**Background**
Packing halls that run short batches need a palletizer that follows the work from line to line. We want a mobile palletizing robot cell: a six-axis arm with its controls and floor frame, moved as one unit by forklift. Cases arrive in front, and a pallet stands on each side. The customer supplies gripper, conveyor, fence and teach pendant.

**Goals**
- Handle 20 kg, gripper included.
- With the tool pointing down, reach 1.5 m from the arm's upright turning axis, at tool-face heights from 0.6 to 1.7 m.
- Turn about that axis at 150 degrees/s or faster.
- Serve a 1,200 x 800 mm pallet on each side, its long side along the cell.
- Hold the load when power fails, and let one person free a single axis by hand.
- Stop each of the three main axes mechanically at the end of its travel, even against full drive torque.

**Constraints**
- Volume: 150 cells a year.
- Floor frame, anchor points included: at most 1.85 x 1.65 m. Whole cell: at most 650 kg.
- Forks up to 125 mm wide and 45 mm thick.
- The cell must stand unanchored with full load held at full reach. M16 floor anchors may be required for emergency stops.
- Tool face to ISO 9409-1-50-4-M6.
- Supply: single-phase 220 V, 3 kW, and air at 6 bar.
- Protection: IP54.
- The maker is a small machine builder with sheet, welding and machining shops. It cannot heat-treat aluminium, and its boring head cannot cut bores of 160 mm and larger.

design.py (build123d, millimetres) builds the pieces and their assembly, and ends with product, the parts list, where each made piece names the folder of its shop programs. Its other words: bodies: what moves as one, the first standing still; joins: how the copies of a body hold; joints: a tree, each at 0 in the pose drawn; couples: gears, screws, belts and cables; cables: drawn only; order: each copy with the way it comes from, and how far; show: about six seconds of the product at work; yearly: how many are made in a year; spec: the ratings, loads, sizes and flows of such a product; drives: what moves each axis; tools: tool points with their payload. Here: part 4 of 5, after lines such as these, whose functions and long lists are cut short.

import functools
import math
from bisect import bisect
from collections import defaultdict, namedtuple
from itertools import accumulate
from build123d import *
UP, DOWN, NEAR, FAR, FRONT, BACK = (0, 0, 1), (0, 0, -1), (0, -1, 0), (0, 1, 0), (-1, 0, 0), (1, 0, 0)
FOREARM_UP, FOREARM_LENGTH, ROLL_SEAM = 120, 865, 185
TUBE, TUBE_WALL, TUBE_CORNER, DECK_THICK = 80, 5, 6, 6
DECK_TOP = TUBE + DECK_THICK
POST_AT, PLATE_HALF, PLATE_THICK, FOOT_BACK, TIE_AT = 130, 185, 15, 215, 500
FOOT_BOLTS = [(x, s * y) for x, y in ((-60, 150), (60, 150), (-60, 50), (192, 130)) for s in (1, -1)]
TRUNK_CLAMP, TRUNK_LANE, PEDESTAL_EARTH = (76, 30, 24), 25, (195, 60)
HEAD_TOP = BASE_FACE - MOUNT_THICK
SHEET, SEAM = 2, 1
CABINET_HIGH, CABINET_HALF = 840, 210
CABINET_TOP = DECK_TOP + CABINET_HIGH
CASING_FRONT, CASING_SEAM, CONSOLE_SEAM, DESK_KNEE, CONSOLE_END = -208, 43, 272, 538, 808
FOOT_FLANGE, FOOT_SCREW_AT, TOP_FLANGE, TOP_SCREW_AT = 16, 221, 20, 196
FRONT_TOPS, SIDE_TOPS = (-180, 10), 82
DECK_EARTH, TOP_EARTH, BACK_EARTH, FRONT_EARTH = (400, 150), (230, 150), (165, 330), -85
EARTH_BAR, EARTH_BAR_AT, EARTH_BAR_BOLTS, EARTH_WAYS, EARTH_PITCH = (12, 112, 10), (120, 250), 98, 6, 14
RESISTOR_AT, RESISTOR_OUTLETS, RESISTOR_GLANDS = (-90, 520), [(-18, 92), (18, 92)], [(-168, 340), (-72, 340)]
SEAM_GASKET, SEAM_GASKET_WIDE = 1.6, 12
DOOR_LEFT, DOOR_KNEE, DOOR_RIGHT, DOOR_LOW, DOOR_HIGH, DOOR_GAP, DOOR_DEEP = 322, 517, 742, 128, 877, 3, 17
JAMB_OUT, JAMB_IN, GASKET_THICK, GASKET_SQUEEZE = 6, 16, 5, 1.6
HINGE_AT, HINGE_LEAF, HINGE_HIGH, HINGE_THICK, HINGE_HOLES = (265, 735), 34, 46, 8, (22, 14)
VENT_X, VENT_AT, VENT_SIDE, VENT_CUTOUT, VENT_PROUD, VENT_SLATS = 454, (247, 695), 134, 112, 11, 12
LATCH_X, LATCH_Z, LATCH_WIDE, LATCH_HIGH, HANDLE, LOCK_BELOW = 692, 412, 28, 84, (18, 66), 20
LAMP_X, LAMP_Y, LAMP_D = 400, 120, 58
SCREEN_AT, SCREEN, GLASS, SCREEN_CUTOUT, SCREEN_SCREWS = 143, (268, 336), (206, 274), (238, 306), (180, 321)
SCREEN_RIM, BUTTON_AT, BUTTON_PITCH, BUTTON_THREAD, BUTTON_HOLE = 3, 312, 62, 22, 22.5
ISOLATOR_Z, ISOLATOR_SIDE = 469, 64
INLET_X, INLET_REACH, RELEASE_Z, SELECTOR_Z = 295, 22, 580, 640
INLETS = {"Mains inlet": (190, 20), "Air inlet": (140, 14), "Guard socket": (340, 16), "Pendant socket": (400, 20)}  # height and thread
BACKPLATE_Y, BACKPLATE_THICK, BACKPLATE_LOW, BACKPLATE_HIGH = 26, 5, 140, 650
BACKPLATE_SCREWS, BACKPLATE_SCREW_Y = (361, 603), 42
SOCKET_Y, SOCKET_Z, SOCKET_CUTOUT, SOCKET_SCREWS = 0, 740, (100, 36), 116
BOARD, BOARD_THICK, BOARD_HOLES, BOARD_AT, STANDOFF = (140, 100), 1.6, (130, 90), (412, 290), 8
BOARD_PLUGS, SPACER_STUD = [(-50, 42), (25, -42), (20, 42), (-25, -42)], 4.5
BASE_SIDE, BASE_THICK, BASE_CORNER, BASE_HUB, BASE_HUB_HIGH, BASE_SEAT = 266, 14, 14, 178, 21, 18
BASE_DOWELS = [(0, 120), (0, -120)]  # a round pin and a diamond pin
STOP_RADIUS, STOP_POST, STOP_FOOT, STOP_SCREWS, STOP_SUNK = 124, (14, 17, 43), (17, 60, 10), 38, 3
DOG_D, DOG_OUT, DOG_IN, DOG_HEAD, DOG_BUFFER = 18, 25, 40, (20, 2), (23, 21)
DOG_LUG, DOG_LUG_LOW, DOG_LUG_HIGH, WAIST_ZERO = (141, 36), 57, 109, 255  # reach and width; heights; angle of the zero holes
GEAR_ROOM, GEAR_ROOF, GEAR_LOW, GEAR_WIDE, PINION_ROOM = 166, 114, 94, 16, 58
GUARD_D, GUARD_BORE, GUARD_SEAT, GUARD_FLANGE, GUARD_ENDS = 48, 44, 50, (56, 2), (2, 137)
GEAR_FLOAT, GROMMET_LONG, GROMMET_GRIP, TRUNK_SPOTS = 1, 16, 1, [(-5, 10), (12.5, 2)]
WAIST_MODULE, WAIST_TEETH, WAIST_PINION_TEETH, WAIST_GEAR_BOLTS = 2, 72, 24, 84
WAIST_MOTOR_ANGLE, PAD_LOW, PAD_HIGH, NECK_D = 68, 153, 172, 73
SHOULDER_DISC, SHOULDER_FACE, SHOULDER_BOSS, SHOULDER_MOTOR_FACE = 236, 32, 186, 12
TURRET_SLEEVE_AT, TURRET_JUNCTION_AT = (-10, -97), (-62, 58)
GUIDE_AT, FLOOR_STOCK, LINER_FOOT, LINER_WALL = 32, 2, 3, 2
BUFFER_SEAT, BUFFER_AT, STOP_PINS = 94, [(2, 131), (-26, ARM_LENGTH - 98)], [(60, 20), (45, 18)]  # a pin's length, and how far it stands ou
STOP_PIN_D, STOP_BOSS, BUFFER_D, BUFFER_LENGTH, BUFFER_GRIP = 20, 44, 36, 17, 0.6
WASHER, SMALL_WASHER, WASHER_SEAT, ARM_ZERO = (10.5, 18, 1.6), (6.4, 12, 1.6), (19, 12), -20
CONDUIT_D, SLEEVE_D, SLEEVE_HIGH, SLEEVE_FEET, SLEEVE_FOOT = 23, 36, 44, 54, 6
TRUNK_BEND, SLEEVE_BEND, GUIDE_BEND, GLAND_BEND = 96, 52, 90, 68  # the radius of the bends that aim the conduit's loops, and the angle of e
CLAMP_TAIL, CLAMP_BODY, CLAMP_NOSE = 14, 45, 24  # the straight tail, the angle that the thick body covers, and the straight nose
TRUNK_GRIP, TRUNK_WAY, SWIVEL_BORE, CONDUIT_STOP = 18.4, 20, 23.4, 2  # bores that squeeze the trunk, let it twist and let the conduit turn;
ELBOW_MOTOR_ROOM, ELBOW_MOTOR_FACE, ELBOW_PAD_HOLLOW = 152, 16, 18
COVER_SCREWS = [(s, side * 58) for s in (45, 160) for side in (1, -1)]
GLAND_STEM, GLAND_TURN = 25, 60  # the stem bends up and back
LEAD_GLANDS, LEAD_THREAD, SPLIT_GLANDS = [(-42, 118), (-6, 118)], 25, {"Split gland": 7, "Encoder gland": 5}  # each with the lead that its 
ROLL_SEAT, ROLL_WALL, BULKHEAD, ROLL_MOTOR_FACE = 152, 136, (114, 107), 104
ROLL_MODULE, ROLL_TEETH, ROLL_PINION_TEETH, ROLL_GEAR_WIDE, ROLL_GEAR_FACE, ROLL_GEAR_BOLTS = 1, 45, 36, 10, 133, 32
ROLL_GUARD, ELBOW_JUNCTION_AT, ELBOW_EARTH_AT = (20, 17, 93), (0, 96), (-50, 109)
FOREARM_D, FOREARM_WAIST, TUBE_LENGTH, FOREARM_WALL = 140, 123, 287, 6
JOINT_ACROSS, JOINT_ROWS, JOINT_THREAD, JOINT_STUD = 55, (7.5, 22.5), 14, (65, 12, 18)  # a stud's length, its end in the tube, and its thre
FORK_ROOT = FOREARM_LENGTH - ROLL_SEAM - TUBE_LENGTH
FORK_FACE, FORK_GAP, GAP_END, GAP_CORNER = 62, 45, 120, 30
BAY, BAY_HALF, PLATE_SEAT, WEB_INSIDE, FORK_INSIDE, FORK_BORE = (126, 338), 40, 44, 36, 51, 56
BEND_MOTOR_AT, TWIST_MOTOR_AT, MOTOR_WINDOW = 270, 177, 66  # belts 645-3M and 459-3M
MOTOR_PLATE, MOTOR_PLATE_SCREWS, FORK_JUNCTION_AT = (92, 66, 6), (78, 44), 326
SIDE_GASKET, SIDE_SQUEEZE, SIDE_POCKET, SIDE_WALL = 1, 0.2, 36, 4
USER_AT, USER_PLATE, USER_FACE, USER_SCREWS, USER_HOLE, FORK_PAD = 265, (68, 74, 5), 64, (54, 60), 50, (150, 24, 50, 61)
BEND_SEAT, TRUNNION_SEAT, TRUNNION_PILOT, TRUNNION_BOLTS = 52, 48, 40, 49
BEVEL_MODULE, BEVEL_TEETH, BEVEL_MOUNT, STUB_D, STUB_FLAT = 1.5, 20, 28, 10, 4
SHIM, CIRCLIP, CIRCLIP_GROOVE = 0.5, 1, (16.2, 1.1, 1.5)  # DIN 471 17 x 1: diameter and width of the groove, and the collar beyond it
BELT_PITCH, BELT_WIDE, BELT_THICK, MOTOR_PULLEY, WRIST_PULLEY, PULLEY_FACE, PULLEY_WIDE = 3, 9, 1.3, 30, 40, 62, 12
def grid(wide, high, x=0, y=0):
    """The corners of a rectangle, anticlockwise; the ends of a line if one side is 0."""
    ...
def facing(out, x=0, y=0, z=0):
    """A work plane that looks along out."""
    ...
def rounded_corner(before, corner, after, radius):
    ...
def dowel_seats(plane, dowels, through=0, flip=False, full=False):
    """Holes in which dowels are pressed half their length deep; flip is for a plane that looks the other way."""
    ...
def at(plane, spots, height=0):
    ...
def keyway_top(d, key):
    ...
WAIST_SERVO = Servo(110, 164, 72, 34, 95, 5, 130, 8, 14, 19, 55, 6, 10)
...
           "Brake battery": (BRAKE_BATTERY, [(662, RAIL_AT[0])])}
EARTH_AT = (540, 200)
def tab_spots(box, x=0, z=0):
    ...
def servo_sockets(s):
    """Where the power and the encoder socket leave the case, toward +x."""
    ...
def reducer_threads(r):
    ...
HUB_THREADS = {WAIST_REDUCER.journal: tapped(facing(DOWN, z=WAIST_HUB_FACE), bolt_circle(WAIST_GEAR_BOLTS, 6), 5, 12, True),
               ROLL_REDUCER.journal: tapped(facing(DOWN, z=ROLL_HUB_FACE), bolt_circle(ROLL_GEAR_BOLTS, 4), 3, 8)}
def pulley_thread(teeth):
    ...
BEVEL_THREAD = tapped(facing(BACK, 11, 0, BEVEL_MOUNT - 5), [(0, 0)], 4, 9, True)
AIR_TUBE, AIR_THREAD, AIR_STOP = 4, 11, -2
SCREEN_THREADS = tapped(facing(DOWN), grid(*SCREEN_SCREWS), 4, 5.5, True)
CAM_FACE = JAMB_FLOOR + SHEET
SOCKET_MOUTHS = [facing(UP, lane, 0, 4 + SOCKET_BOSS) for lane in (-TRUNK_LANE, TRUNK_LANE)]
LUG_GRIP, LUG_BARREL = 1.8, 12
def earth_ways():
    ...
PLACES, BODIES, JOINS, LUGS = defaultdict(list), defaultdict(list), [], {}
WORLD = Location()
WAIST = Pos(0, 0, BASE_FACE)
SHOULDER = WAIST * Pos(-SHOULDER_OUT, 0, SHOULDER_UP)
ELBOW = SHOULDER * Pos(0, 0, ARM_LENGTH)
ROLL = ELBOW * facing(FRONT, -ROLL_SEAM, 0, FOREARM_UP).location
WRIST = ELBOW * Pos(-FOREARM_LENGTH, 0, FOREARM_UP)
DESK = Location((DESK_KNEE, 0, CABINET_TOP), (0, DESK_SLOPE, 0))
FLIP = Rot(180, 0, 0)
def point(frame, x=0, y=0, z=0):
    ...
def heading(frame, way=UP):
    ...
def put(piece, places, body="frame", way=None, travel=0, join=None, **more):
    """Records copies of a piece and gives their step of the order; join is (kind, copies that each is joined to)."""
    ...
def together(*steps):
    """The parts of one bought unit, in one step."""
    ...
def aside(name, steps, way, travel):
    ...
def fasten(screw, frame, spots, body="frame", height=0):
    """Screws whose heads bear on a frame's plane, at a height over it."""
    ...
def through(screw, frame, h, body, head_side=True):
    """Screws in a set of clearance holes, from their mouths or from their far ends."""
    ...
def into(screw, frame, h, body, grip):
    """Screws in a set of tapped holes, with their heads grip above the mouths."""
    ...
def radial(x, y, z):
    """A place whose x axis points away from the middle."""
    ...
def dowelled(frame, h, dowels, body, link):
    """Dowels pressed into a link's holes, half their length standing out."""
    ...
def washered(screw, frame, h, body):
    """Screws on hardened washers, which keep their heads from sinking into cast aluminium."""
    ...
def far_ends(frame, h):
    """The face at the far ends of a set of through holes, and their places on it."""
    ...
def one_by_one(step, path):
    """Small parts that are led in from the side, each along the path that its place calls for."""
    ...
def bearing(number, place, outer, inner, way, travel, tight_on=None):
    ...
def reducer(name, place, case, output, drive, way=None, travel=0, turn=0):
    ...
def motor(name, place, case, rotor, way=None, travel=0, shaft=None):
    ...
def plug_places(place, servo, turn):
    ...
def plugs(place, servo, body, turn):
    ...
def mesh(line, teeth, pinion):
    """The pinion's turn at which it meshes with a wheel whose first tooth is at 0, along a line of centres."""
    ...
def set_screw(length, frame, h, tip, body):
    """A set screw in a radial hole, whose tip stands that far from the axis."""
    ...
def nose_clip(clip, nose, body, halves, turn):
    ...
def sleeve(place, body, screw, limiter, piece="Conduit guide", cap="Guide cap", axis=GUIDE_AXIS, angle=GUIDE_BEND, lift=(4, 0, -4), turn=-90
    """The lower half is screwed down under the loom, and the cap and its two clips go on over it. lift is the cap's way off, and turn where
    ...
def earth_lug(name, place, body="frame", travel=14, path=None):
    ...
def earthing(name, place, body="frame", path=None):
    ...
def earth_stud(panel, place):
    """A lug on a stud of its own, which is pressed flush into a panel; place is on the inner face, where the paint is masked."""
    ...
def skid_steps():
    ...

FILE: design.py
def pedestal_steps():
    foot = DECK_TOP + PLATE_THICK
    steps = [put("Foot plate", Pos(0, 0, DECK_TOP)),
             put("Post", [Location((x, y, foot), (0, -90, 0)) for x, y in grid(2 * POST_AT, 2 * POST_AT)], "frame", UP, 50, ("weld", "Foot plate-1"))]
    for k in range(4):
        place = Rot(0, 0, 90 * k) * Pos(TUBE / 2 - POST_AT, -POST_AT, TIE_AT)
        steps.append(put("Tie", place, "frame", heading(place, NEAR), 100, ("weld", f"Post-{k + 1}", f"Post-{(k + 1) % 4 + 1}")))
    steps.append(put("Head plate", Pos(0, 0, HEAD_TOP - PLATE_THICK), "frame", UP, 50, ("weld", *(f"Post-{k}" for k in range(1, 5)))))
    mount, clamp = Pos(0, 0, HEAD_TOP), facing(FRONT, POST_AT - TUBE / 2, 0, TIE_AT).location
    return [*aside("pedestal", steps, UP, 50), fasten("Bolt M16x45", Pos(0, 0, foot), FOOT_BOLTS), *earthing("pedestal", Pos(*PEDESTAL_EARTH, foot)),
            put("Trunk clamp", clamp, path=[[-30, 0, 0], [0, 0, 120], [-300, 0, 0]]),
            *one_by_one(fasten("Screw M6x30", clamp, [(0, 0)], height=TRUNK_CLAMP[2]), lambda p: [(-35, 0, 0), (0, 0, 120), (-300, 0, 0)]), put("Mounting plate", mount, "frame", UP, 50),
            fasten("Bolt M16x35", mount * FLIP, MOUNT_BOLTS, height=PLATE_THICK),
            *(put(pin, WAIST * radial(*spot, -12), "frame", UP, 30, ("press", "Mounting plate-1")) for pin, spot in zip(("Dowel 12x24", "Diamond pin 12x24"), BASE_DOWELS))]


def wall(hand):
    """The frame of the far (1) or near (-1) wall, with z inward."""
    return Plane((0, hand * CABINET_HALF, 0), x_dir=(hand, 0, 0), z_dir=(0, -hand, 0)).location


def on_wall(hand, x, z):
    return facing((0, hand, 0), x, hand * CABINET_HALF, z).location


def on_backplate(side, x, z):
    return facing((0, side, 0), x, BACKPLATE_Y + BACKPLATE_THICK * (side > 0), z).location


END_WALL = Plane((CONSOLE_END, 0, 0), x_dir=NEAR, z_dir=FRONT)
BACK_FACE = CONSOLE_SEAM + SEAM / 2
ISOLATOR = facing(BACK, CONSOLE_END, 0, ISOLATOR_Z).location
SOCKET = facing(FRONT, BACK_FACE, SOCKET_Y, SOCKET_Z).location
PANEL_DEVICES = {"Red lamp": [Pos(LAMP_X, -LAMP_Y, CABINET_TOP)], "Green lamp": [Pos(LAMP_X, LAMP_Y, CABINET_TOP)], "Stop button": [DESK * Pos(BUTTON_AT, BUTTON_YS[0])],
                 "Buzzer": [DESK * Pos(BUTTON_AT, BUTTON_YS[1])], "Push button": [DESK * Pos(BUTTON_AT, y) for y in BUTTON_YS[2:]]}
BRAKE_BOARD = facing(FAR, BOARD_AT[0], BACKPLATE_Y + BACKPLATE_THICK + STANDOFF, BOARD_AT[1]).location


def panel_nut(piece, places, body="frame", travel=50):
    return put(piece, [place * FLIP * Pos(0, 0, SHEET) for place in places], body, heading(places[0], DOWN), travel)


def backplate_steps():
    steps = [put("Backplate", facing(NEAR, y=BACKPLATE_Y + BACKPLATE_THICK).location)]
    for piece, (box, side, places) in SCREWED.items():
        steps.append(put(piece, [on_backplate(side, *place) for place in places], "frame", (0, side, 0), 20))
        steps += [fasten("Screw M4x8", on_backplate(side, *place), tab_spots(box), height=TAB) for place in places]
    for z in RAIL_AT:
        rail = on_backplate(1, RAIL_X, z)
        steps += [put("Rail", rail, "frame", FAR, 20), fasten("Button screw M4x6", rail, grid(RAIL_SCREWS, 0), height=1)]
    for piece, (_, places) in ON_RAIL.items():
        steps += [put(piece, on_backplate(1, x, z), "frame", FAR, 20, ("snap", f"Rail-{RAIL_AT.index(z) + 1}")) for x, z in places]
    return [*steps, put("Spacer", [BRAKE_BOARD * Pos(x, y, -STANDOFF) for x, y in grid(*BOARD_HOLES)], "frame", FAR, 10), put("Brake board", BRAKE_BOARD, "frame", FAR, 20),
            fasten("Screw M3x6", BRAKE_BOARD, grid(*BOARD_HOLES), height=BOARD_THICK), *earthing("backplate", on_backplate(1, *EARTH_AT))]


def hinge_screws(hand, leaf, body):
    """The screws of both hinges on the door (1) or the frame (-1); the lowest also holds a lug of the earth strap."""
    *plain, lowest = sorted(hinge_spots(hand, leaf), key=lambda spot: -spot[1])
    lug = wall(hand) * Location((*lowest, SHEET), (0, 0, 90 - 90 * hand if leaf > 0 else 90))
    return [fasten("Button screw M5x8", wall(hand), plain, body, SHEET), earth_lug((hand, leaf), lug, body, 10), fasten("Button screw M5x10", lug, [(0, 0)], body, LUG_GRIP)]


def door_steps(hand, name):
    out, body = (0, hand, 0), f"{name.lower()} door"
    latch, bolt = on_wall(hand, LATCH_X, LATCH_Z), f"{name.lower()} latch"
    steps = [put(f"{name} door", wall(hand), body)]
    for z in HINGE_AT:
        steps.append(together(put("Hinge door leaf", on_wall(hand, HINGE_X, z), body, out, 20), put("Hinge frame leaf", on_wall(hand, HINGE_X, z))))
    steps += hinge_screws(hand, 1, body)
    for piece, z in zip(("Filter fan", "Exhaust filter"), VENT_AT):
        steps.append(put(piece, on_wall(hand, VENT_X, z) * Rot(0, 0, 90 + 90 * hand), body, out, 60, ("snap", f"{name} door-1")))
    steps += [together(put("Latch body", latch, body, out, 40), put("Latch spindle", latch * Rot(0, 0, 90 + 90 * hand), bolt)), panel_nut("Panel nut", [latch], body, 30)]
    from_inside = [single for step in hinge_screws(hand, -1, "frame") for single in one_by_one(step, lambda p: [(0, -60 * hand, 0), (0, 0, -p.Z)])]
    return [*aside(body, steps, out, 80), *from_inside,
            put("Latch tongue", latch, bolt, path=[[0, -25 * hand, 0], [0, 0, -LATCH_Z]]),
            fasten("Button screw M5x8", latch * FLIP, [(0, 0)], bolt, CAM_FACE + 3)]


def console_back_steps():
    """The braking resistor hangs outside the console, in the pedestal's casing, where all that is live is sealed by itself; an earth bar lies on each face of the wall."""
    outside = lambda y, z: facing(FRONT, BACK_FACE, y, z).location
    resistor, glands, bar = outside(*RESISTOR_AT), [outside(*spot) for spot in RESISTOR_GLANDS], outside(*EARTH_BAR_AT)
    return [put("Braking resistor", resistor, "frame", FRONT, 20), fasten("Screw M4x12", resistor, tab_spots(RESISTOR), height=TAB),
            panel_nut("Nut M4", [resistor * Pos(*spot) for spot in tab_spots(RESISTOR)], travel=10),
            put("Lead gland", glands, "frame", FRONT, 20), panel_nut("Gland nut", glands, travel=12),
            put("Earth bar", facing(BACK, BACK_FACE + SHEET, *EARTH_BAR_AT).location, "frame", BACK, 20), put("Earth bar", bar, "frame", FRONT, 20),
            fasten("Screw M5x30", bar, grid(0, EARTH_BAR_BOLTS), height=EARTH_BAR[2]),
            panel_nut("Nut M5", [bar * Pos(*spot, -EARTH_BAR[2]) for spot in grid(0, EARTH_BAR_BOLTS)], travel=12),
            *earth_stud("Console back-1", facing(BACK, BACK_FACE + SHEET, *BACK_EARTH).location * Rot(0, 0, 90))]


def console_steps():
    steps = [put("Console back", facing(BACK, CONSOLE_SEAM + SEAM / 2).location)]
    for hand, name in ((-1, "Near"), (1, "Far")):
        side = f"{name} console side"
        steps += [put(side, wall(hand), "frame", (0, hand, 0), 50, ("weld", "Console back-1")),
                  put(f"{name} jamb", wall(hand) * Rot(0, 180, 0) * Pos(0, 0, -JAMB_FLOOR - SHEET), "frame", BACK, 520, ("weld", f"{side}-1"))]
    walls = ("Near console side-1", "Far console side-1")
    steps += [put("Console end", END_WALL.location, "frame", BACK, 50, ("weld", *walls)),
              put("Console top", Pos(0, 0, WALL_TOP), "frame", UP, 50, ("weld", *walls, "Console back-1", "Console end-1"))]
    for hand, name in ((-1, "Near"), (1, "Far")):
        depth = JAMB_FLOOR - GASKET_THICK * (hand > 0)
        steps.append(put("Door gasket", facing(NEAR, y=hand * (CABINET_HALF - depth)).location, "frame", join=("glue", f"{name} jamb-1"), in_place="opened"))  # bent in through the opening and stuck on
    screen = DESK * Pos(SCREEN_AT, 0)
    steps += [together(put("Touch screen", screen, "frame", heading(DESK), 60), put("Screen glass", screen, join=("glue", "Touch screen-1"))), into("Screw M4x6", screen, SCREEN_THREADS, "frame", SHEET)]
    for piece, places in PANEL_DEVICES.items():
        steps += [put(piece, places, "frame", heading(places[0]), 50), panel_nut("Panel nut", places)]
    steps += [together(put("Isolator plate", ISOLATOR, "frame", BACK, 50), put("Isolator knob", ISOLATOR, "isolator")), put("Isolator switch", ISOLATOR, "frame", FRONT, 50)]
    for piece, (z, _) in INLETS.items():
        steps += [put(piece, on_wall(1, INLET_X, z), "frame", FAR, 20), panel_nut(f"{piece} nut", [on_wall(1, INLET_X, z)], travel=12)]
    for piece, z in (("Push button", RELEASE_Z), ("Brake selector", SELECTOR_Z)):
        steps += [put(piece, on_wall(1, INLET_X, z), "frame", FAR, 50), panel_nut("Panel nut", [on_wall(1, INLET_X, z)])]
    steps += [put("Harness socket", SOCKET, "frame", FRONT, 30), fasten("Screw M4x12", SOCKET, grid(SOCKET_SCREWS, 0), height=4),
              panel_nut("Nut M4", [SOCKET * Pos(x, y) for x, y in grid(SOCKET_SCREWS, 0)], travel=10), *console_back_steps(),
              put("Seam gasket", facing(BACK, BACK_FACE - SEAM_GASKET).location, "frame", FRONT, 60, ("glue", "Console back-1")), *aside("backplate", backplate_steps(), DOWN, 600)]
    for out, x in ((FRONT, CONSOLE_SEAM + SEAM / 2), (BACK, CONSOLE_END)):
        steps += [fasten("Button screw M5x8", facing(out, x, BACKPLATE_SCREW_Y, z).location, [(0, 0)]) for z in BACKPLATE_SCREWS]
    return aside("console", [*steps, *door_steps(-1, "Near"), *door_steps(1, "Far")], UP, 100)


def casing_panel(piece, place, spots, stud, way, travel):
    """A panel with the nuts for the top's screws and its earth stud pressed into its flange."""
    panel = put(piece, place)
    nuts = put("Clinch nut", [Pos(x, y, WALL_TOP - SHEET) * FLIP for x, y in spots], "frame", DOWN, 10, ("press", *panel["put"]))
    return aside(panel["put"][0].lower(), [panel, nuts, *earth_stud(*panel["put"], Pos(*stud, WALL_TOP - SHEET) * FLIP)], way, travel)


def casing_screws(ahead):
    """The screws ahead of the casing's seam, or those behind it."""
    part = lambda spots: [spot for spot in spots if (spot[0] < CASING_SEAM) == ahead]
    return [fasten("Button screw M5x8", Pos(0, 0, DECK_TOP + SHEET), part(FOOT_SPOTS)), fasten("Button screw M4x8", Pos(0, 0, CABINET_TOP), part(TOP_SPOTS))]


def casing_front_steps():
    front = casing_panel("Casing front", facing(BACK, CASING_FRONT).location, both_sides(FRONT_TOPS, TOP_SCREW_AT), (FRONT_EARTH, TOP_SCREW_AT), FRONT, 300)
    top = [put("Casing top", Pos(0, 0, WALL_TOP)), *earth_stud("Casing top-1", Pos(*TOP_EARTH, WALL_TOP) * FLIP)]
    return [*front, *aside("casing top", top, UP, 50), *casing_screws(True)]


def casing_side_steps():
    """The sides go on last, once the waist's bolts are driven from below and the harness is plugged in."""
    sides = [casing_panel("Casing side", Pos(CASING_MIDDLE, 0) * wall(hand), grid(2 * SIDE_TOPS, 0, CASING_MIDDLE, hand * TOP_SCREW_AT), (CASING_MIDDLE, hand * TOP_SCREW_AT), (0, hand, 0), 50)
             for hand in (-1, 1)]
    grommet = put("Guard grommet", WAIST * Pos(0, 0, GUARD_ENDS[0]), "turret", join=("press", "Waist guard-1"), path=[[0, 0, -120], [215, 0, 0], [0, -300, 0]])
    return [grommet, put("Console plug", [SOCKET * mouth.location for mouth in SOCKET_MOUTHS], "frame", FRONT, 12), *sides[0], *sides[1], *casing_screws(False)]


WAIST_MOTOR = WAIST * facing(DOWN, *WAIST_MOTOR_AT, PAD_HIGH).location
SHOULDER_MOTOR_PLACE = SHOULDER * facing(NEAR, y=SHOULDER_MOTOR_FACE).location * Rot(0, 0, -90)
ELBOW_MOTOR_PLACE = ELBOW * facing(NEAR, y=-ELBOW_MOTOR_FACE).location * Rot(0, 0, 90)
ROLL_MOTOR_PLACE = ELBOW * facing(FRONT, -ROLL_MOTOR_FACE, 0, ROLL_MOTOR_UP).location
TURRET_SLEEVE = WAIST * TURRET_DECK.location * Pos(*TURRET_SLEEVE_AT)
LOWER_SLEEVE = SHOULDER * LOWER_FLOOR.location * Pos(0, GUIDE_AT)
UPPER_SLEEVE = SHOULDER * UPPER_FLOOR.location * Location((0, -GUIDE_AT, LINER_FOOT + LINER_WALL), (0, 0, 180))
GLAND = ELBOW * GLAND_PLANE.location * Rot(0, 0, GLAND_TURN)
TURRET_JUNCTION_PLACE = WAIST * TURRET_DECK.location * Pos(*TURRET_JUNCTION_AT)
ELBOW_JUNCTION_PLACE = ELBOW * ELBOW_JUNCTION.location
WRIST_JUNCTION_PLACE = WRIST * facing(FAR, FORK_JUNCTION_AT, -WEB_INSIDE).location * Rot(0, 0, 90)


def motor_screws(screw, place, servo, body):
    return fasten(screw, place * FLIP, motor_bolts(servo), body, servo.flange)


def waist_steps():
    r, unit, gear = WAIST_REDUCER, WAIST * SKIRT.location, WAIST * Pos(0, 0, GEAR_LOW)
    geared = [reducer("Waist", unit, "turret", "frame", "waist gear"), put("Waist gear", gear, "waist gear", UP, 20),
              through("Screw M5x20", gear, WAIST_GEAR_HOLES["screws"], "waist gear"), bearing(6812, WAIST * Pos(0, 0, GEAR_ROOF), "turret", "waist gear", UP, 20, "Waist gear-1")]
    pinion = WAIST * Pos(*WAIST_MOTOR_AT, GEAR_LOW - 1) * mesh(WAIST_MOTOR_ANGLE, WAIST_TEETH, WAIST_PINION_TEETH)
    drive = [motor("Waist", WAIST_MOTOR, "turret", "waist rotor", shaft=pinion * Pos(0, 0, PAD_HIGH - GEAR_LOW + 1) * FLIP), put("Waist pinion", pinion, "waist rotor", DOWN, 60),
             set_screw(8, pinion, WAIST_PINION_HOLES["set_screw"], WAIST_SERVO.shaft / 2, "waist rotor")]
    post, dog = WAIST * Pos(STOP_RADIUS, 0, BASE_THICK - STOP_SUNK), WAIST * Pos(-STOP_RADIUS, 0, DOG_LUG_LOW - DOG_OUT)
    base = [put("Base", WAIST), put("Waist seal", WAIST * Pos(0, 0, WAIST_SEAL_AT), "frame", UP, 20, ("press", "Base-1")), put("Stop post", post, "frame", UP, 20),
            through("Screw M8x20", post, STOP_HOLES["screws"], "frame"), into("Set screw M8x10", WAIST, BASE_HOLES["drain"], "frame", 0),
            dowelled(WAIST, dowel_seats(facing(UP, z=BASE_SEAT), r.dowels, flip=True), r.dowels, "frame", "Base")]
    buffered = [put("Stop dog", dog, "turret", join=("press", "Turret-1")), put("Dog buffer", dog * Pos(0, 0, DOG_HEAD[1]), "turret", UP, 70, ("press", "Stop dog-1"))]
    steps = [put("Turret", WAIST, "turret"), put("Waist guard", WAIST, "turret", DOWN, 100, ("press", "Turret-1")),
             *aside("dog", buffered, DOWN, 60), *aside("waist reducer", geared, DOWN, 130), fasten("Screw M8x30", unit, r.bolts, "turret", r.flange)]
    from_below = one_by_one(through("Screw M10x25", WAIST, BASE_HOLES["carrier_bolts"], "frame"), lambda p: [(0, 0, -150), (66 - p.X, -p.Y, 0), (0, -300, 0)])
    return [*aside("base", base, UP, 50), through("Bolt M14x35", WAIST, BASE_HOLES["bolts"], "frame"), *aside("waist", steps, UP, 150),
            *from_below, into("Set screw M8x10", WAIST, TURRET_HOLES["grease_ports"], "turret", -2),
            put("Junction", TURRET_JUNCTION_PLACE, "turret", UP, 30), fasten("Screw M4x40", TURRET_JUNCTION_PLACE, TURRET_JUNCTION_SCREWS, "turret", TURRET_JUNCTION[2]),
            *sleeve(TURRET_SLEEVE, "turret", "Screw M5x16", "Compression limiter", "Conduit sleeve", "Sleeve cap", SLEEVE_AXIS, SLEEVE_BEND, (0, 2, 0), 90),
            *aside("waist drive", drive, UP, 100), motor_screws("Screw M8x30", WAIST_MOTOR, WAIST_SERVO, "turret"), *plugs(WAIST_MOTOR, WAIST_SERVO, "turret", 90)]


def shoulder_steps():
    r, unit = SHOULDER_REDUCER, WAIST * SHOULDER_SEAT.location
    arm = [put("Lower arm", SHOULDER, "lower arm"), dowelled(SHOULDER, ARM_HOLES["shoulder_dowel"], r.dowels, "lower arm", "Lower arm"),
           dowelled(SHOULDER, ARM_HOLES["elbow_dowels"], ELBOW_REDUCER.dowels, "lower arm", "Lower arm")]
    for piece, place, (long, out) in zip(("Stop pin", "Short stop pin"), at(BUFFER_PLANE, BUFFER_SPOTS), STOP_PINS):
        arm += [put(piece, SHOULDER * place * Pos(0, 0, out - long), "lower arm", FAR, long, ("press", "Lower arm-1")),
                put("Stop buffer", SHOULDER * place * Pos(0, 0, out - BUFFER_LENGTH - 0.5), "lower arm", FAR, 20, ("press", f"{piece}-1"))]
    return [put("Shoulder seal", WAIST * SHOULDER_MOTOR.offset(-10).location * FLIP, "turret", FAR, 30, ("press", "Turret-1")),
            dowelled(WAIST, TURRET_HOLES["shoulder_dowel"], r.case_dowels, "turret", "Turret"), into("Set screw M8x10", WAIST, TURRET_HOLES["shoulder_outlet"], "turret", 0),
            reducer("Shoulder", unit, "turret", "lower arm", "shoulder rotor", NEAR, 60, -90), fasten("Screw M10x35", unit, r.bolts, "turret", r.flange),
            motor("Shoulder", SHOULDER_MOTOR_PLACE, "turret", "shoulder rotor", FAR, 70), motor_screws("Screw M8x30", SHOULDER_MOTOR_PLACE, SHOULDER_SERVO, "turret"),
            *plugs(SHOULDER_MOTOR_PLACE, SHOULDER_SERVO, "turret", 0), *aside("lower arm", arm, NEAR, 60),
            *washered("Screw M10x45", SHOULDER, ARM_HOLES["shoulder_bolts"], "lower arm"), into("Set screw M10x10", SHOULDER, ARM_HOLES["shoulder_inlet"], "lower arm", 0),
            *sleeve(LOWER_SLEEVE, "lower arm", "Screw M5x16", "Compression limiter")]

def elbow_steps():
    unit, roll_unit = ELBOW * ELBOW_SEAT.location, ELBOW * ROLL_PLANE.location
    gear = ELBOW * facing(BACK, -ROLL_GEAR_FACE, 0, FOREARM_UP).location
    pinion = ELBOW * facing(BACK, -ROLL_GEAR_FACE - 1, 0, ROLL_MOTOR_UP).location * mesh(90, ROLL_TEETH, ROLL_PINION_TEETH)
    geared = [reducer("Roll", roll_unit, "elbow", "forearm", "roll gear"), put("Roll gear", gear, "roll gear", BACK, 20), through("Screw M3x16", gear, ROLL_GEAR_HOLES["screws"], "roll gear")]
    drive = [motor("Roll", ROLL_MOTOR_PLACE, "elbow", "roll rotor", shaft=pinion * Pos(0, 0, ROLL_SERVO.stub) * FLIP), put("Roll pinion", pinion, "roll rotor", FRONT, 40),
             set_screw(6, pinion, ROLL_PINION_HOLES["set_screw"], ROLL_SERVO.shaft / 2, "roll rotor")]
    junction, seam = ELBOW_JUNCTION_PLACE, ELBOW * COVER_PLANE.location
    cover, gland = seam * Pos(0, 0, SIDE_GASKET - SIDE_SQUEEZE), ("Conduit gland", "Gland cap")
    trunk, power, encoder = (junction * plane.location for plane, _ in ELBOW_SOCKETS)
    steps = [put("Elbow housing", ELBOW, "elbow"), put("Elbow seal", ELBOW * ELBOW_MOTOR.offset(-7).location * FLIP, "elbow", FAR, 110, ("press", "Elbow housing-1")),
             dowelled(ELBOW, ELBOW_HOLES["elbow_dowel"], ELBOW_REDUCER.case_dowels, "elbow", "Elbow housing"), into("Set screw M8x10", ELBOW, ELBOW_HOLES["elbow_outlet"], "elbow", 0),
             *(into("Set screw M8x10", ELBOW, ELBOW_HOLES[name], "elbow", 0.5) for name in ("roll_inlet", "roll_outlet")),
             reducer("Elbow", unit, "elbow", "lower arm", "elbow rotor", NEAR, 70, 90), fasten("Screw M6x25", unit, ELBOW_REDUCER.bolts, "elbow", ELBOW_REDUCER.flange),
             motor("Elbow", ELBOW_MOTOR_PLACE, "elbow", "elbow rotor", FAR, 140), motor_screws("Screw M8x25", ELBOW_MOTOR_PLACE, ELBOW_SERVO, "elbow"),
             put("Roll guard", ELBOW * facing(FRONT, -ROLL_MOTOR_FACE, 0, FOREARM_UP).location, "elbow", FRONT, 60, ("press", "Elbow housing-1")),
             *aside("roll reducer", geared, FRONT, 80), fasten("Screw M5x20", roll_unit, ROLL_REDUCER.bolts, "elbow", ROLL_REDUCER.flange - ROLL_REDUCER.sunk) | {"travel": ROLL_REDUCER.flange + 12},
             put("Elbow junction", junction, "elbow", BACK, 220), fasten("Screw M4x12", junction, grid(ELBOW_JUNCTION_SCREWS, 0), "elbow", ELBOW_JUNCTION_FOOT[2]),
             *earthing("elbow", ELBOW * at(ELBOW_HOLES["earth_screw"].plane, [ELBOW_EARTH_AT])[0] * Rot(0, 0, -90), "elbow", [[30, 0, 0], [0, 0, 12], [190, 0, 0]]),
             *aside("roll drive", drive, BACK, 220), motor_screws("Screw M4x16", ROLL_MOTOR_PLACE, ROLL_SERVO, "elbow"),
             *plugs(ELBOW_MOTOR_PLACE, ELBOW_SERVO, "elbow", 0), put("Lead plug", power, "elbow", FAR, 60), put("Encoder plug", encoder, "elbow", FAR, 60),
             *(put(name, ELBOW * p, "elbow", FAR, 20) for name, p in zip(SPLIT_GLANDS, at(LEAD_PLANE, ELBOW_HOLES["lead_glands"].spots)))]
    return [*aside("elbow", steps, FAR, 60), *washered("Screw M10x30", SHOULDER, ARM_HOLES["elbow_bolts"], "lower arm"),
            into("Set screw M8x10", SHOULDER, ARM_HOLES["elbow_inlet"], "lower arm", 0), put("Pocket liner", SHOULDER, "lower arm", NEAR, 90),
            *sleeve(UPPER_SLEEVE, "lower arm", "Screw M5x20", "Long compression limiter"), put("Trunk plug", trunk, "elbow", NEAR, 60),
            *(put(half, GLAND, "elbow", NEAR, 20) for half in gland), through("Button screw M4x12", GLAND, GLAND_HOLES["screws"], "elbow"),
            nose_clip("Tail clip", GLAND * GLAND_AXIS.location * along_bend(GLAND_BEND), "elbow", [f"{half}-1" for half in gland], 0),
            put("Elbow gasket", seam, "elbow", heading(seam), 70), put("Elbow cover", cover, "elbow", heading(cover), 70), fasten("Screw M4x12", cover, COVER_SCREWS, "elbow", COVER_BOSS)]


def pulley_steps(teeth, place, body, tip):
    piece = "Motor pulley" if teeth == MOTOR_PULLEY else "Wrist pulley"
    return [put(piece, place, body, heading(place), 20), set_screw(5 if teeth == MOTOR_PULLEY else 10, place, pulley_thread(teeth), tip, body)]


def forearm_steps():
    tube = [put("Forearm tube", ROLL, "forearm"), put("Roll seal", ROLL * Pos(0, 0, TUBE_SEAT + ROLL_SEAL[2]) * FLIP, "forearm", BACK, 20, ("press", "Forearm tube-1")),
            dowelled(ROLL, TUBE_HOLES["root_dowel"], ROLL_REDUCER.dowels, "forearm", "Forearm tube")]
    floor, spots = far_ends(ROLL, TUBE_HOLES["root_bolts"])
    return [*aside("forearm tube", tube, FRONT, 30), put("Small washer", [floor * Pos(*spot) for spot in spots], "forearm", FRONT, TUBE_LENGTH),
            fasten("Screw M6x30", floor, spots, "forearm", SMALL_WASHER[2]), dowelled(ROLL, TUBE_HOLES["dowel"], JOINT_DOWEL, "forearm", "Forearm tube"),
            put("Joint stud", [ROLL * place for place in at(TUBE_HOLES["joint_bolts"].plane, JOINT_SPOTS)], "forearm", FRONT, JOINT_STUD[1] + 2)]


WRIST_MOTORS = [WRIST * plane.location * Rot(0, 0, turn) for plane, turn in zip(PLATE_SEATS, (90, -90))]


def wrist_steps():
    """The wrist is built on the bench, and goes on and comes off whole: a ring spanner reaches its eight nuts from the sides, with only the side covers off."""
    bend_unit, far, twist = WRIST * facing(FAR, y=-BEND_SEAT - BEND_REDUCER.flange).location, WRIST * facing(FAR).location, WRIST * facing(FRONT).location * Rot(0, 0, 180 / BEVEL_TEETH)
    nose, flange = WRIST * NOSE_PLANE.location, WRIST * NOSE_PLANE.offset(TWIST_REDUCER.face).location
    cartridge = [put("Trunnion", far, "wrist"), bearing(6812, far * Pos(0, 0, TRUNNION_SEAT), "forearm", "wrist", NEAR, 40),
                 put("Bevel seal", far * Pos(0, 0, BEVEL_SHOULDER + 9 + BEVEL_SEAL[2]) * FLIP, "wrist", NEAR, 20, ("press", "Trunnion-1")),
                 bearing(6902, far * Pos(0, 0, BEVEL_SHOULDER + 1), "wrist", "bevel shaft", NEAR, 20), bearing(6902, far * Pos(0, 0, TRUNNION_END - 7), "wrist", "bevel shaft", FAR, 20),
                 put("Bevel shaft", far, "bevel shaft", NEAR, 60), put("Support washer", far * Pos(0, 0, TRUNNION_END), "bevel shaft", FAR, 20),
                 put("Mesh shim", far * Pos(0, 0, BEVEL_MOUNT), "bevel shaft", NEAR, 30), put("Bevel gear", far, "bevel shaft", NEAR, 30), set_screw(6, far, BEVEL_THREAD, STUB_FLAT, "bevel shaft")]
    spindle = [put("Twist shaft", twist, "twist shaft"), *(bearing(6003, twist * Pos(0, 0, TWIST_BEARINGS + 10 * k), "wrist", "twist shaft", FRONT, 50, "Twist shaft-1") for k in (0, 1)),
               put("Inner shim", twist * Pos(0, 0, TWIST_BEARINGS_END), "twist shaft", FRONT, 30),
               put("Circlip", twist * Pos(0, 0, CIRCLIP_FACE - CIRCLIP), "twist shaft", FRONT, 30, ("snap", "Twist shaft-1")),
               put("Mesh shim", twist * Pos(0, 0, BEVEL_MOUNT), "twist shaft", BACK, 30), put("Bevel gear", twist, "twist shaft", BACK, 30), set_screw(6, twist, BEVEL_THREAD, STUB_FLAT, "twist shaft")]
    housing = [put("Wrist housing", WRIST, "wrist"), dowelled(WRIST, WRIST_HOLES["bend_dowels"], BEND_REDUCER.dowels, "wrist", "Wrist housing"),
               *(into("Set screw M6x8", WRIST, WRIST_HOLES[name], "wrist", -0.5) for name in ("bevel_inlet", "bevel_outlet"))]
    clocked = [put("Tool flange", flange, "flange"), dowelled(flange, dowel_seats(facing(DOWN), TWIST_REDUCER.dowels, flip=True), TWIST_REDUCER.dowels, "flange", "Tool flange")]
    steps = [put("Wrist fork", WRIST, "forearm"), put("Wrist junction", WRIST_JUNCTION_PLACE, "forearm", path=[[-12, 0, 0], [0, 120, 0]]), through("Screw M4x16", WRIST, FORK_HOLES["junction_screws"], "forearm"),
             *aside("wrist housing", housing, FRONT, 130), reducer("Bend", bend_unit, "forearm", "wrist", "bend input", NEAR, 50),
             fasten("Screw M3x12", bend_unit * FLIP, BEND_REDUCER.bolts, "forearm"), through("Screw M5x16", WRIST, WRIST_HOLES["bend_bolts"], "wrist", False),
             *aside("trunnion", cartridge, FAR, 70), through("Screw M4x20", far, TRUNNION_HOLES["screws"], "wrist"), *aside("twist spindle", spindle, FRONT, 80),
             put("Outer shim", twist * Pos(0, 0, TWIST_BEARINGS_END), "wrist", FRONT, 30), reducer("Twist", nose, "wrist", "flange", "twist shaft", FRONT, 40, 180 / BEVEL_TEETH), fasten("Screw M3x30", nose, TWIST_REDUCER.bolts, "wrist", TWIST_REDUCER.flange - TWIST_REDUCER.sunk),
             *aside("tool flange", clocked, FRONT, 20), through("Screw M4x16", flange, FLANGE_HOLES["screws"], "flange")]
    for name, plane, cheek, place, driven, centres in zip(("bend", "twist"), PLATE_SEATS, CHEEKS, WRIST_MOTORS, ("bend input", "bevel shaft"), (BEND_MOTOR_AT, TWIST_MOTOR_AT)):
        plate, out, belt_plane = WRIST * plane.location, heading(WRIST * plane.location), WRIST * cheek.offset(PULLEY_FACE - FORK_FACE).location
        drive = [put("Motor plate", plate, "forearm"), motor("Wrist", place, "forearm", f"{name} rotor", heading(plate, DOWN), 40, plate),
                 motor_screws("Screw M4x12", place, WRIST_SERVO, "forearm"),
                 *pulley_steps(MOTOR_PULLEY, belt_plane * Pos(centres, 0), f"{name} rotor", keyway_top(WRIST_SERVO.shaft, WRIST_SERVO.key) - 0.2)]
        steps += [*aside(f"{name} drive", drive, out, 130), fasten("Screw M4x12", plate, grid(*MOTOR_PLATE_SCREWS), "forearm", MOTOR_PLATE[2]),
                  *pulley_steps(WRIST_PULLEY, belt_plane, driven, STUB_FLAT), put(f"{name.title()} belt", belt_plane * Pos(0, 0, PULLEY_WIDE / 2), "forearm", in_place="wound")]  # an endless belt, laid on together with the wrist pulley, with the motor slid in
    user = WRIST * USER_PLANE.location
    ports = [put("User plate", user, "forearm"), put("Gripper socket", user * Pos(*USER_SOCKET_AT, USER_PLATE[2]), "forearm", UP, 20),
             put("Air port", [user * Pos(x, y, USER_PLATE[2]) for x, y in USER_AIR_AT], "forearm", UP, 20)]
    steps = aside("wrist unit", [*steps, *aside("user plate", ports, UP, 20), through("Button screw M4x10", user, USER_PLATE_HOLES["screws"], "forearm")], FRONT, JOINT_STUD[0] + 5)
    bay_end, spots = far_ends(WRIST, FORK_HOLES["joint_bolts"])
    for piece, height in (("Small washer", 0), ("Nut M6", SMALL_WASHER[2])):
        steps += one_by_one(put(piece, [bay_end * Pos(*spot, height) for spot in spots], "forearm"), lambda p: [(height - 11, 0, 0), (0, math.copysign(40, p.Y), 0)])
    for cheek, turn in zip(CHEEKS, (WORLD, FLIP)):
        cover, out = WRIST * turn, heading(WRIST * cheek.location)
        steps += [put("Side gasket", WRIST * cheek.location, "forearm", out, 30), put("Side cover", cover, "forearm", out, 30),
                  through("Screw M3x10", cover, COVER_HOLES["rim"], "forearm"), through("Screw M5x12", cover, COVER_HOLES["cheek"], "forearm")]
    return steps


ORDER = [*skid_steps(), *pedestal_steps(), *console_steps(), *casing_front_steps(), *waist_steps(), *shoulder_steps(), *elbow_steps(), *forearm_steps(), *wrist_steps(), *casing_side_steps()]




def way(body, frame, radius, *corners):
    """The points of a run through corners on one body, with each bend rounded."""
    points = [Vector(point(frame, *c)) for k, c in enumerate(corners) if not k or math.dist(c, corners[k - 1]) > 0.5]
    stops = [(points[0], points[1] - points[0])]
    for before, corner, after in zip(points, points[1:], points[2:]):
        start, middle, end = rounded_corner(before, corner, after, radius)
        stops += [(start, corner - before), (middle, end - start), (end, after - corner)]
    stops.append((points[-1], points[-1] - points[-2]))
    stops = [stop for k, stop in enumerate(stops) if not k or (stop[0] - stops[k - 1][0]).length > 1]
    return [[body, [round(v, 1) for v in p], [round(v, 3) for v in d.normalized()]] for p, d in stops]


def cable(d, *runs, finish="black rubber"):
    return {"d": d, "finish": finish, "through": [stop for run in runs for stop in run]}


def lead(d, body, frame, *corners):
    return cable(d, way(body, frame, 3.3 * d, *corners))


def plug_ends(place, servo, turn):
    """Where the leads leave a motor's power and encoder plug."""
    power, encoder = plug_places(place, servo, turn)
    return point(power, PLUG_DROP, 0, POWER_PLUG[1] - POWER_PLUG[0] / 2 - 1), point(encoder, 0, 0, ENCODER_PLUG[1])


def beside(p, x=0, y=0, z=0):
    return p[0] + x, p[1] + y, p[2] + z


def port_ends(place, ports, frame=WORLD):
    """The mouths of a junction's ports, seen from a frame."""
    return [point(frame.inverse() * place * plane.location) for plane, _ in ports]


TWIST_LOOP = 220, 200  # width and lowest point: from their clamp the trunks hang in a loop in the pedestal, so that J1 twists a metre or more of them below the guard's grommet
SOCKET_FACE = point(SOCKET * SOCKET_MOUTHS[0].location, z=CONSOLE_PLUG[1])[0]
TURRET_ENDS, ELBOW_ENDS = port_ends(TURRET_JUNCTION_PLACE, TURRET_PORTS), port_ends(ELBOW_JUNCTION_PLACE, ELBOW_PORTS, ELBOW)
ELBOW_PLUGS = [point(ELBOW_JUNCTION.location * plane.location, z=long) for plane, (_, long) in ELBOW_SOCKETS]
WRIST_ENDS = port_ends(WRIST_JUNCTION_PLACE, WRIST_PORTS, WRIST)
Clamp = namedtuple("Clamp", "body tube angle")
CLAMPS = [Clamp("turret", TURRET_SLEEVE * SLEEVE_AXIS.location, SLEEVE_BEND), *(Clamp("lower arm", place * GUIDE_AXIS.location, GUIDE_BEND) for place in (LOWER_SLEEVE, UPPER_SLEEVE)),
          Clamp("elbow", GLAND * GLAND_AXIS.location, GLAND_BEND)]
ARC_STEPS = 9


def on_axis(body, axis, z=0):
    return [body, point(axis, z=z), heading(axis)]


def backwards(run):
    return [[body, p, [0 - v for v in d]] for body, p, d in run[::-1]]


def round_bend(body, tube, angle):
    return [on_axis(body, tube * along_bend(angle * k / ARC_STEPS)) for k in range(ARC_STEPS + 1)]


def in_nose(clamp, z=CONDUIT_STOP):
    return on_axis(clamp.body, clamp.tube * along_bend(clamp.angle), z)


def clamped(clamp):
    """The trunk's run from a clamp's tail to the end of the conduit."""
    return [on_axis(clamp.body, clamp.tube, -CLAMP_TAIL), *round_bend(*clamp), in_nose(clamp)]


def conduit_loop(clamp, guide):
    """Corrugated polyurethane robot conduit, 23 x 20.5, in two arcs from the clamp that grips it to the guide in which it turns, greased. The guide's nose is on the joint's axis,
    so the loop has one shape in every pose."""
    (a, u), (b, v) = (map(Vector, in_nose(holder, CLAMP_NOSE)[1:]) for holder in (clamp, guide))
    spread, alike = (b - a).dot(v - u), 2 + 2 * u.dot(v)
    reach = (spread + math.sqrt(spread ** 2 + alike * (b - a).length ** 2)) / alike
    crown = (a + b + (u + v) * reach) / 2
    out, back = ([on_axis(clamp.body, arc.location_at(k / ARC_STEPS)) for k in range(ARC_STEPS + 1)] for arc in (Edge.make_tangent_arc(a, u, crown), Edge.make_tangent_arc(b, v, crown)))
    return cable(CONDUIT_D, [in_nose(clamp), *out], backwards([in_nose(guide), *back[:-1]]))


def harness():
    """The two trunks from the console's socket, and the wrist harness beyond the elbow. Across J2 and J3 the arm trunk runs on inside the conduit's loops.
    It is torsion-rated robot cable in a polyurethane jacket, greased where it twists, and is clamped untwisted with each joint in the middle of its range.
    It is a finished loom with both conduits on: its slim plug is led up through the waist guard, the lower arm and the gland's hole, and nothing is cut to change it.
    The wrist harness has no common jacket, as J4 twists it over a short length: its five torsion-rated leads and two air tubes lie side by side, greased and untied
    from junction to junction, and are plugged in untwisted with J4 at zero."""
    wide, low = TWIST_LOOP

    def hanging(d, lane):
        down = POST_AT - TUBE / 2 - d / 2
        corners = (SOCKET_FACE, SOCKET_Z), (down, SOCKET_Z), (down, low), (down - wide, low), (down - wide, low + wide), (down, low + wide)
        return way("frame", WORLD, wide / 2, *((x, lane, z) for x, z in corners))[:-2]

    holder, lower, upper, gland = CLAMPS
    rising = Plane((*TRUNK_SPOTS[0], holder.tube.position.Z - TRUNK_BEND), x_dir=SLEEVE_WAY, z_dir=UP).location
    below = cable(ARM_TRUNK, hanging(ARM_TRUNK, -TRUNK_LANE), [on_axis("turret", Pos(*TRUNK_SPOTS[0], HEAD_TOP))], round_bend("turret", rising, 90)[:-1], clamped(holder))
    between = cable(ARM_TRUNK, backwards(clamped(lower)), clamped(upper))
    above = cable(ARM_TRUNK, backwards(clamped(gland)[1:]), [["elbow", point(ELBOW, *ELBOW_PLUGS[0]), FAR]])
    turret = cable(TURRET_TRUNK, hanging(TURRET_TRUNK, TRUNK_LANE),
                   way("turret", WORLD, 3 * TURRET_TRUNK, (*TRUNK_SPOTS[1], HEAD_TOP), (*TRUNK_SPOTS[1], TURRET_ENDS[0][2]), TURRET_ENDS[0]))
    start, end = ELBOW_ENDS[0], WRIST_ENDS[0]
    wrist = cable(WRIST_TRUNK, way("elbow", ELBOW, 0, start, (-ROLL_MOTOR_FACE - ROLL_GUARD[2], 0, FOREARM_UP)),
                  way("forearm", WRIST, 3 * WRIST_TRUNK, (FORK_ROOT + TUBE_LENGTH - 40, 0, 0), (FORK_ROOT + 12, 0, 0), beside(end, 14), end))
    return [below, conduit_loop(holder, lower), between, conduit_loop(gland, upper), above, turret, wrist]

def motor_leads():
    """A power and brake lead, then an encoder lead, for each motor from J1 to J6; last the gripper's signals and air."""
    _, waist_power, waist_encoder, shoulder_power, shoulder_encoder = TURRET_ENDS
    power, encoder = plug_ends(WAIST_MOTOR, WAIST_SERVO, 90)
    leads = [lead(8, "turret", WORLD, power, beside(power, 0, 0, -30), (84, 176, 1116), beside(waist_power, 0, 82), waist_power),
             lead(5, "turret", WORLD, encoder, beside(encoder, 36), (70, 166, 1130), beside(waist_encoder, 0, 104), waist_encoder)]
    power, encoder = plug_ends(SHOULDER_MOTOR_PLACE, SHOULDER_SERVO, 0)
    leads += [lead(8, "turret", WORLD, power, (shoulder_power[0], power[1], shoulder_power[2]), shoulder_power),
              lead(5, "turret", WORLD, encoder, (*encoder[:2], shoulder_encoder[2]), (shoulder_encoder[0], encoder[1], shoulder_encoder[2]), shoulder_encoder)]
    (_, elbow_power, elbow_encoder), (_, roll_power, roll_encoder, earth) = ELBOW_PLUGS, ELBOW_ENDS
    local = lambda p: tuple(Vector(p) - ELBOW.position)
    power, encoder = map(local, plug_ends(ELBOW_MOTOR_PLACE, ELBOW_SERVO, 0))
    (gx, gz), (hx, _) = LEAD_GLANDS
    leads += [lead(7, "elbow", ELBOW, power, (gx - 48, *power[1:]), (gx - 48, 160, gz), (gx, 160, gz), elbow_power),
              lead(5, "elbow", ELBOW, encoder, (hx, encoder[1], gz), elbow_encoder)]
    for d, lane, (x, y, z), end in zip((5, 4), (56, 47), servo_sockets(ROLL_SERVO), (roll_power, roll_encoder)):
        start = local(point(ROLL_MOTOR_PLACE, x + 8, y, z))
        leads.append(lead(d, "elbow", ELBOW, start, (start[0], lane, start[2]), (end[0], lane, end[2]), end))
    lug = local(terminal(*LUGS["elbow"])[0])
    leads.append(lead(3, "elbow", ELBOW, earth, (earth[0], *lug[1:]), lug) | {"finish": "green plastic"})
    local = lambda p: tuple(Vector(p) - WRIST.position)
    ends = [local(point(place, x + 6, y, z)) for place in WRIST_MOTORS for x, y, z in servo_sockets(WRIST_SERVO)]
    for start, end in zip(WRIST_ENDS[1:5], ends):
        inboard = max(-26, min(end[1], 26))
        lane, high = (inboard, max(end[2], 34)) if end[0] > 250 else (4, 42)
        run = [(start[0], lane, start[2]), (start[0], lane, high), *[(end[0] + 34, inboard, max(end[2], 34))] * (lane != end[1])]
        leads.append(lead(4, "forearm", WRIST, start, *run, beside(end, 7)))
    runs = [(USER_SOCKET_AT, 44, USER_FACE), *((spot, 41, USER_FACE + USER_PLATE[2] + AIR_STOP) for spot in USER_AIR_AT)]
    for start, (_, d), ((u, v), lane, top) in zip(WRIST_ENDS[5:], WRIST_PORTS[5:], runs):
        leads.append(lead(d, "forearm", WRIST, start, (*start[:2], lane), (USER_AT + u, v, lane), (USER_AT + u, v, top)))
    return leads


def terminal(piece, copy=1, k=0):
    """A point on the front of a unit in the console, and the way out of it."""
    place = PLACES[piece][copy - 1]
    if piece in SCREWED:
        box = SCREWED[piece][0]
        spot = (0.3 * k * box.wide, 0, box.deep) if box.wide > box.high else (0, 0.3 * k * box.high, box.deep)
    elif piece in ON_RAIL:
        spot = (0, 14 * k, ON_RAIL[piece][0].deep)
    elif piece == "Earth bar":
        spot = (*earth_ways()[k], EARTH_BAR[2] + 4)
    elif piece == "Brake board":
        spot = (*BOARD_PLUGS[k], 12)
    else:
        back = {"Harness socket": (7 * k, 0, -20), "Isolator switch": (0, 20 * k, -72), "Touch screen": (60, 60 * k, -42), "Filter fan": (0, 0, -44), "Earth lug": (LUG_BARREL, 0, 6),
                "Braking resistor": (*RESISTOR_OUTLETS[k > 0], RESISTOR.deep + 6), **dict.fromkeys(INLETS, (0, 0, -8))}
        spot = back.get(piece, (0, 0, -44))
    return Vector(point(place, *spot)), Vector(heading(place, UP if spot[2] > 0 else DOWN))


def wire(d, start, end, finish="grey plastic"):
    """Leaves each terminal straight, runs in the lane behind a door, and crosses over the backplate."""
    radius, shift = 3.2 * d, len(WIRES) % 7 * 2
    ends = []
    for p, out in (terminal(*start), terminal(*end)):
        side = out.Y if abs(out.Y) > 0.9 and abs(p.Y) < 150 else 0
        lane = (168 - shift / 2) if side > 0 else (-166 - shift) if side < 0 else None
        ends.append([p, Vector(p.X, lane, p.Z) if side else p + out * (radius + 10)])
    sides = [1 if e[1].Y > BACKPLATE_Y else -1 for e in ends]
    over = BACKPLATE_HIGH + 30 + shift
    between = []
    if sides[0] != sides[1] and min(e[1].Z for e in ends) < over:
        between = [Vector(min(e[1].X, 690), 160 if s > 0 else -160, over) for e, s in zip(ends, sides) if e[1].Z < over]
    elif any(abs(e[1].Y) < 150 for e in ends) and min(e[1].Z for e in ends) < over:
        between = [Vector(e[1].X, 160 * s, e[1].Z) for e, s in zip(ends, sides) if abs(e[1].Y) < 120]
    WIRES.append(cable(d, way("frame", WORLD, radius, *(tuple(p) for p in (*ends[0], *between, *ends[1][::-1]))), finish=finish))


def laid(d, start, end, *moves, finish="black rubber"):
    """A wire that goes from its first terminal to each of these coordinates in turn, and then straight into the second."""
    (first, _), (last, out) = terminal(*start), terminal(*end)
    corners = [tuple(first)]
    for axis, value in moves:
        corners.append(tuple(value if k == axis else v for k, v in zip("xyz", corners[-1])))
    WIRES.append(cable(d, way("frame", WORLD, 3.2 * d, *corners, tuple(last + out * abs((Vector(corners[-1]) - last).dot(out))), tuple(last)), finish=finish))


WIRES, DRIVES = [], [(piece, k) for piece in ("Large drive", "Small drive") for k in (1, 2, 3)]
MAINS_LANE, MAINS_RISER, MAINS_OVER = 140, 708, BACKPLATE_HIGH + 20
laid(9, ("Mains inlet",), ("Isolator switch", 1, -1), ("y", MAINS_LANE), ("z", MAINS_OVER + 12), ("x", MAINS_RISER), ("y", -56), ("z", ISOLATOR_Z - 20))
laid(9, ("Isolator switch", 1, 1), ("Breaker", 1, -1), ("x", MAINS_RISER), ("z", MAINS_OVER), ("y", MAINS_LANE - 10))
laid(8, ("Mains filter", 1, 0), ("Power supply", 1, 1), ("y", -70))
laid(8, ("Braking resistor", 1, -1), ("Large drive", 2, -1), ("x", BACK_FACE - 64), ("y", RESISTOR_GLANDS[0][0]), ("z", RESISTOR_GLANDS[0][1]), ("x", DRIVE_AT[1][0]), ("z", DRIVE_AT[1][1] - 0.3 * LARGE_DRIVE.high))
laid(4, ("Braking resistor", 1, 1), ("Safety relay", 1, 1), ("x", BACK_FACE - 52), ("z", RESISTOR_GLANDS[1][1]), ("x", INLET_X + 2), ("z", MAINS_OVER + 40), ("y", MAINS_LANE + 20), finish="blue plastic")
for start, bar, k, *moves in ((("Mains inlet",), 1, 0, ("y", 165), ("x", 330)), (LUGS["backplate"], 1, 1, ("y", EARTH_BAR_AT[0]), ("x", 380)), (LUGS["deck"], 1, 2, ("z", 243)),
                              (LUGS["Console back-1"], 1, 4, ("x", 325)), (("Harness socket", 1, 7), 1, 5, ("x", 345), ("y", EARTH_BAR_AT[0])),
                              (LUGS["pedestal"], 2, 5, ("z", 160)), (LUGS["Casing side-1"], 2, 4, ("z", 180), ("x", 200)), (LUGS["Casing side-2"], 2, 2, ("z", 320), ("x", 215)),
                              (LUGS["Casing front-1"], 2, 1, ("z", 335), ("x", 228)), (LUGS["Casing top-1"], 2, 0, ("z", 370))):
    laid(4, start, ("Earth bar", bar, k), *moves, finish="green plastic")
for hand, body in ((-1, "near door"), (1, "far door")):
    (on_door, inward), (on_frame, _) = terminal(*LUGS[hand, 1]), terminal(*LUGS[hand, -1])
    strap = way(body, WORLD, 13, tuple(on_door), tuple(on_door + inward * 35)), way("frame", WORLD, 13, tuple(on_frame + inward * 35), tuple(on_frame))
    WIRES.append(cable(4, strap[0], [["frame", [round(v, 1) for v in (on_door + on_frame) / 2 + inward * 62], FRONT]], strap[1], finish="green plastic"))
for run in ((("Breaker", 1, 1), ("Mains filter", 1, 1)), (("Mains filter", 1, -1), ("Contactor", 1, -1)), (("Contactor", 1, 1), ("Contactor", 2, 1)),
            (("Contactor", 2, -1), ("Large drive", 1, 1)), (("Contactor", 2, -1), ("Branch breaker", 1, -1)), (("Branch breaker", 1, 1), ("Small drive", 1, 1)),
            *(((*a, 1), (*b, 1)) for a, b in zip(DRIVES, DRIVES[1:]) if a[0] == b[0])):
    wire(8, *run, finish="black rubber")
for k, drive in enumerate(DRIVES):
    wire(7, (*drive, -1), ("Harness socket", 1, 2 * k - 6), "orange plastic")
    wire(5, (*drive, 0), ("Harness socket", 1, 2 * k - 5))
    wire(3, (*drive, 0), ("Brake board", 1, 1), "blue plastic")
for run in ((("Controller", 1, 1), ("Large drive", 1, 0)), *(((*a, 0), (*b, 0)) for a, b in zip(DRIVES, DRIVES[1:])), (("Controller", 1, 0), ("Network switch", 1, -1)),
            (("Network switch", 1, 0), ("Touch screen", 1, 1)), (("Network switch", 1, 1), ("IO coupler", 1, -1)), (("Pendant socket",), ("Network switch", 1, -1))):
    wire(5, *run)
for run in ((("Power supply", 1, -1), ("Controller", 1, -1)), (("Power supply", 1, 0), ("Terminal strip", 1, -1)), (("Terminal strip", 1, 0), ("Touch screen", 1, -1)),
            (("Terminal strip", 1, -1), ("Safety relay", 1, 1)), (("Terminal strip", 1, 0), ("IO coupler", 1, 0)), (("Terminal strip", 1, 1), ("Network switch", 1, 1)),
            (("Stop button",), ("Safety relay", 1, -1)), (("Safety relay", 1, 0), ("Contactor", 1, 0)), (("Safety relay", 1, -1), ("Contactor", 2, 0)),
            (("Safety relay", 1, 1), ("Brake board", 1, 0)), (("Brake battery", 1, 1), ("Push button", 4)), (("Push button", 4), ("Brake selector",)), (("Brake selector",), ("Brake board", 1, 3)),
            (("Guard socket",), ("Safety relay", 1, -1)), (("Pendant socket",), ("Safety relay", 1, 1)), (("Pendant socket",), ("Terminal strip", 1, 0)), (("Safety relay", 1, 0), ("Large drive", 1, 0)),
            (("Terminal strip", 1, 1), ("Large drive", 1, 0)), (("IO coupler", 1, 0), ("Harness socket", 1, 4)), (("Air regulator", 1, 0), ("IO coupler", 1, -1)),
            *((device, ("IO coupler", 1, -1)) for device in (("Red lamp",), ("Green lamp",), ("Buzzer",), ("Push button", 1), ("Push button", 2), ("Push button", 3)))):
    wire(4, *run, finish="blue plastic")
laid(5, ("Brake board", 1, 2), ("Harness socket", 1, 6), ("y", MAINS_LANE + 10), ("z", SOCKET_Z), finish="blue plastic")
wire(4, ("IO coupler", 1, 1), ("Air valve", 1, 0), "blue plastic")
for run in ((("Air inlet",), ("Air regulator", 1, 1)), (("Air regulator", 1, -1), ("Air valve", 1, 1)), *((("Air valve", 1, -1), ("Harness socket", 1, k)) for k in (3, 5))):
    wire(8, *run, finish="#3a8fd8 plastic")
wire(4, ("Terminal strip", 1, 1), ("Brake battery", 1, -1), "blue plastic")
FAN_LOOP = 96  # the near fan's lead hangs this far down beside the hinge, and the open door takes the loop up
for copy, (body, source, sag) in enumerate((("near door", ("Power supply", 1, -1), FAN_LOOP), ("far door", ("Terminal strip", 1, -1), 0)), 1):
    (fan, inward), (feed, out) = terminal("Filter fan", copy), terminal(*source)
    hinge_side, tie = (DOOR_LEFT + 36, fan.Y + 16 * inward.Y, fan.Z - 40), (feed.X, 120 * out.Y, feed.Z)
    drop = beside(hinge_side, z=-sag)
    loop = [beside(drop, z=sag / 4), drop, (*tie[:2], drop[2])] if sag else []
    WIRES.append(cable(4, way(body, WORLD, 13, tuple(fan), tuple(fan + inward * 16), hinge_side, beside(hinge_side, z=-sag / 4)), way("frame", WORLD, 13, *loop, tie, tuple(feed)), finish="blue plastic"))


# ---------------------------------------------------------------- Pieces

CREAM, BLACK = "#efecd3 paint", "#1c1c1c paint"
# The aluminium castings are A356-T6: the foundry solution treats and ages them before they are machined. The grade stands here without its temper
S235, DC01, A356, ALLOY = "mild steel S235", "steel DC01", "aluminium A356", "aluminium 6061-T6"


def threads(*features):
    return [{"male": False, "d": h.d, "pitch": h.pitch, "from": point(place), "to": point(place, z=-h.depth)} for h in features for place in at(h.plane, h.spots)]


def thread(male, d, pitch, start, end, frame=WORLD):
    return [{"male": male, "d": d, "pitch": pitch, "from": point(frame, z=start), "to": point(frame, z=end)}]


def made(material, finish, *features, **more):
    planned = threads(*(h for table in features for h in table.values() if h.kind == "tap"))
    return {"material": material, "finish": finish, **({"threads": planned} if planned else {}), **more}


def bought(name, finish, grams, tapped_holes=None, **more):
    return {"bought": name, "finish": finish, "grams": grams, **({"threads": tapped_holes} if tapped_holes else {}), **more}


def servo_pieces(name, s, rating, grams):
    unit = f"AC servo motor {s.frame} mm flange, 220 V {rating}, with 24 V brake, shaft seal and 17-bit absolute encoder"
    sockets = [t for (x, y, z), d in zip(servo_sockets(s), (23, 12)) for t in thread(True, d, 1, 10, 20, facing(BACK, x, y, z).location)] * (s.frame > 60)
    return {f"{name} motor": bought(unit, BLACK, round(0.78 * grams), sockets), f"{name} motor shaft": bought(unit, "steel", round(0.22 * grams))}


def reducer_pieces(name, r, unit, case, output, drive):
    hub = threads(HUB_THREADS[r.journal]) if r.journal in HUB_THREADS else None
    return {f"{name} reducer case": bought(unit, {"Bend": "steel", "Roll": CREAM}.get(name, "#d8d6c2 paint"), case, material="steel"),
            f"{name} reducer output": bought(unit, "steel", output, threads(*reducer_threads(r))), f"{name} reducer input": bought(unit, "steel", drive, hub)}
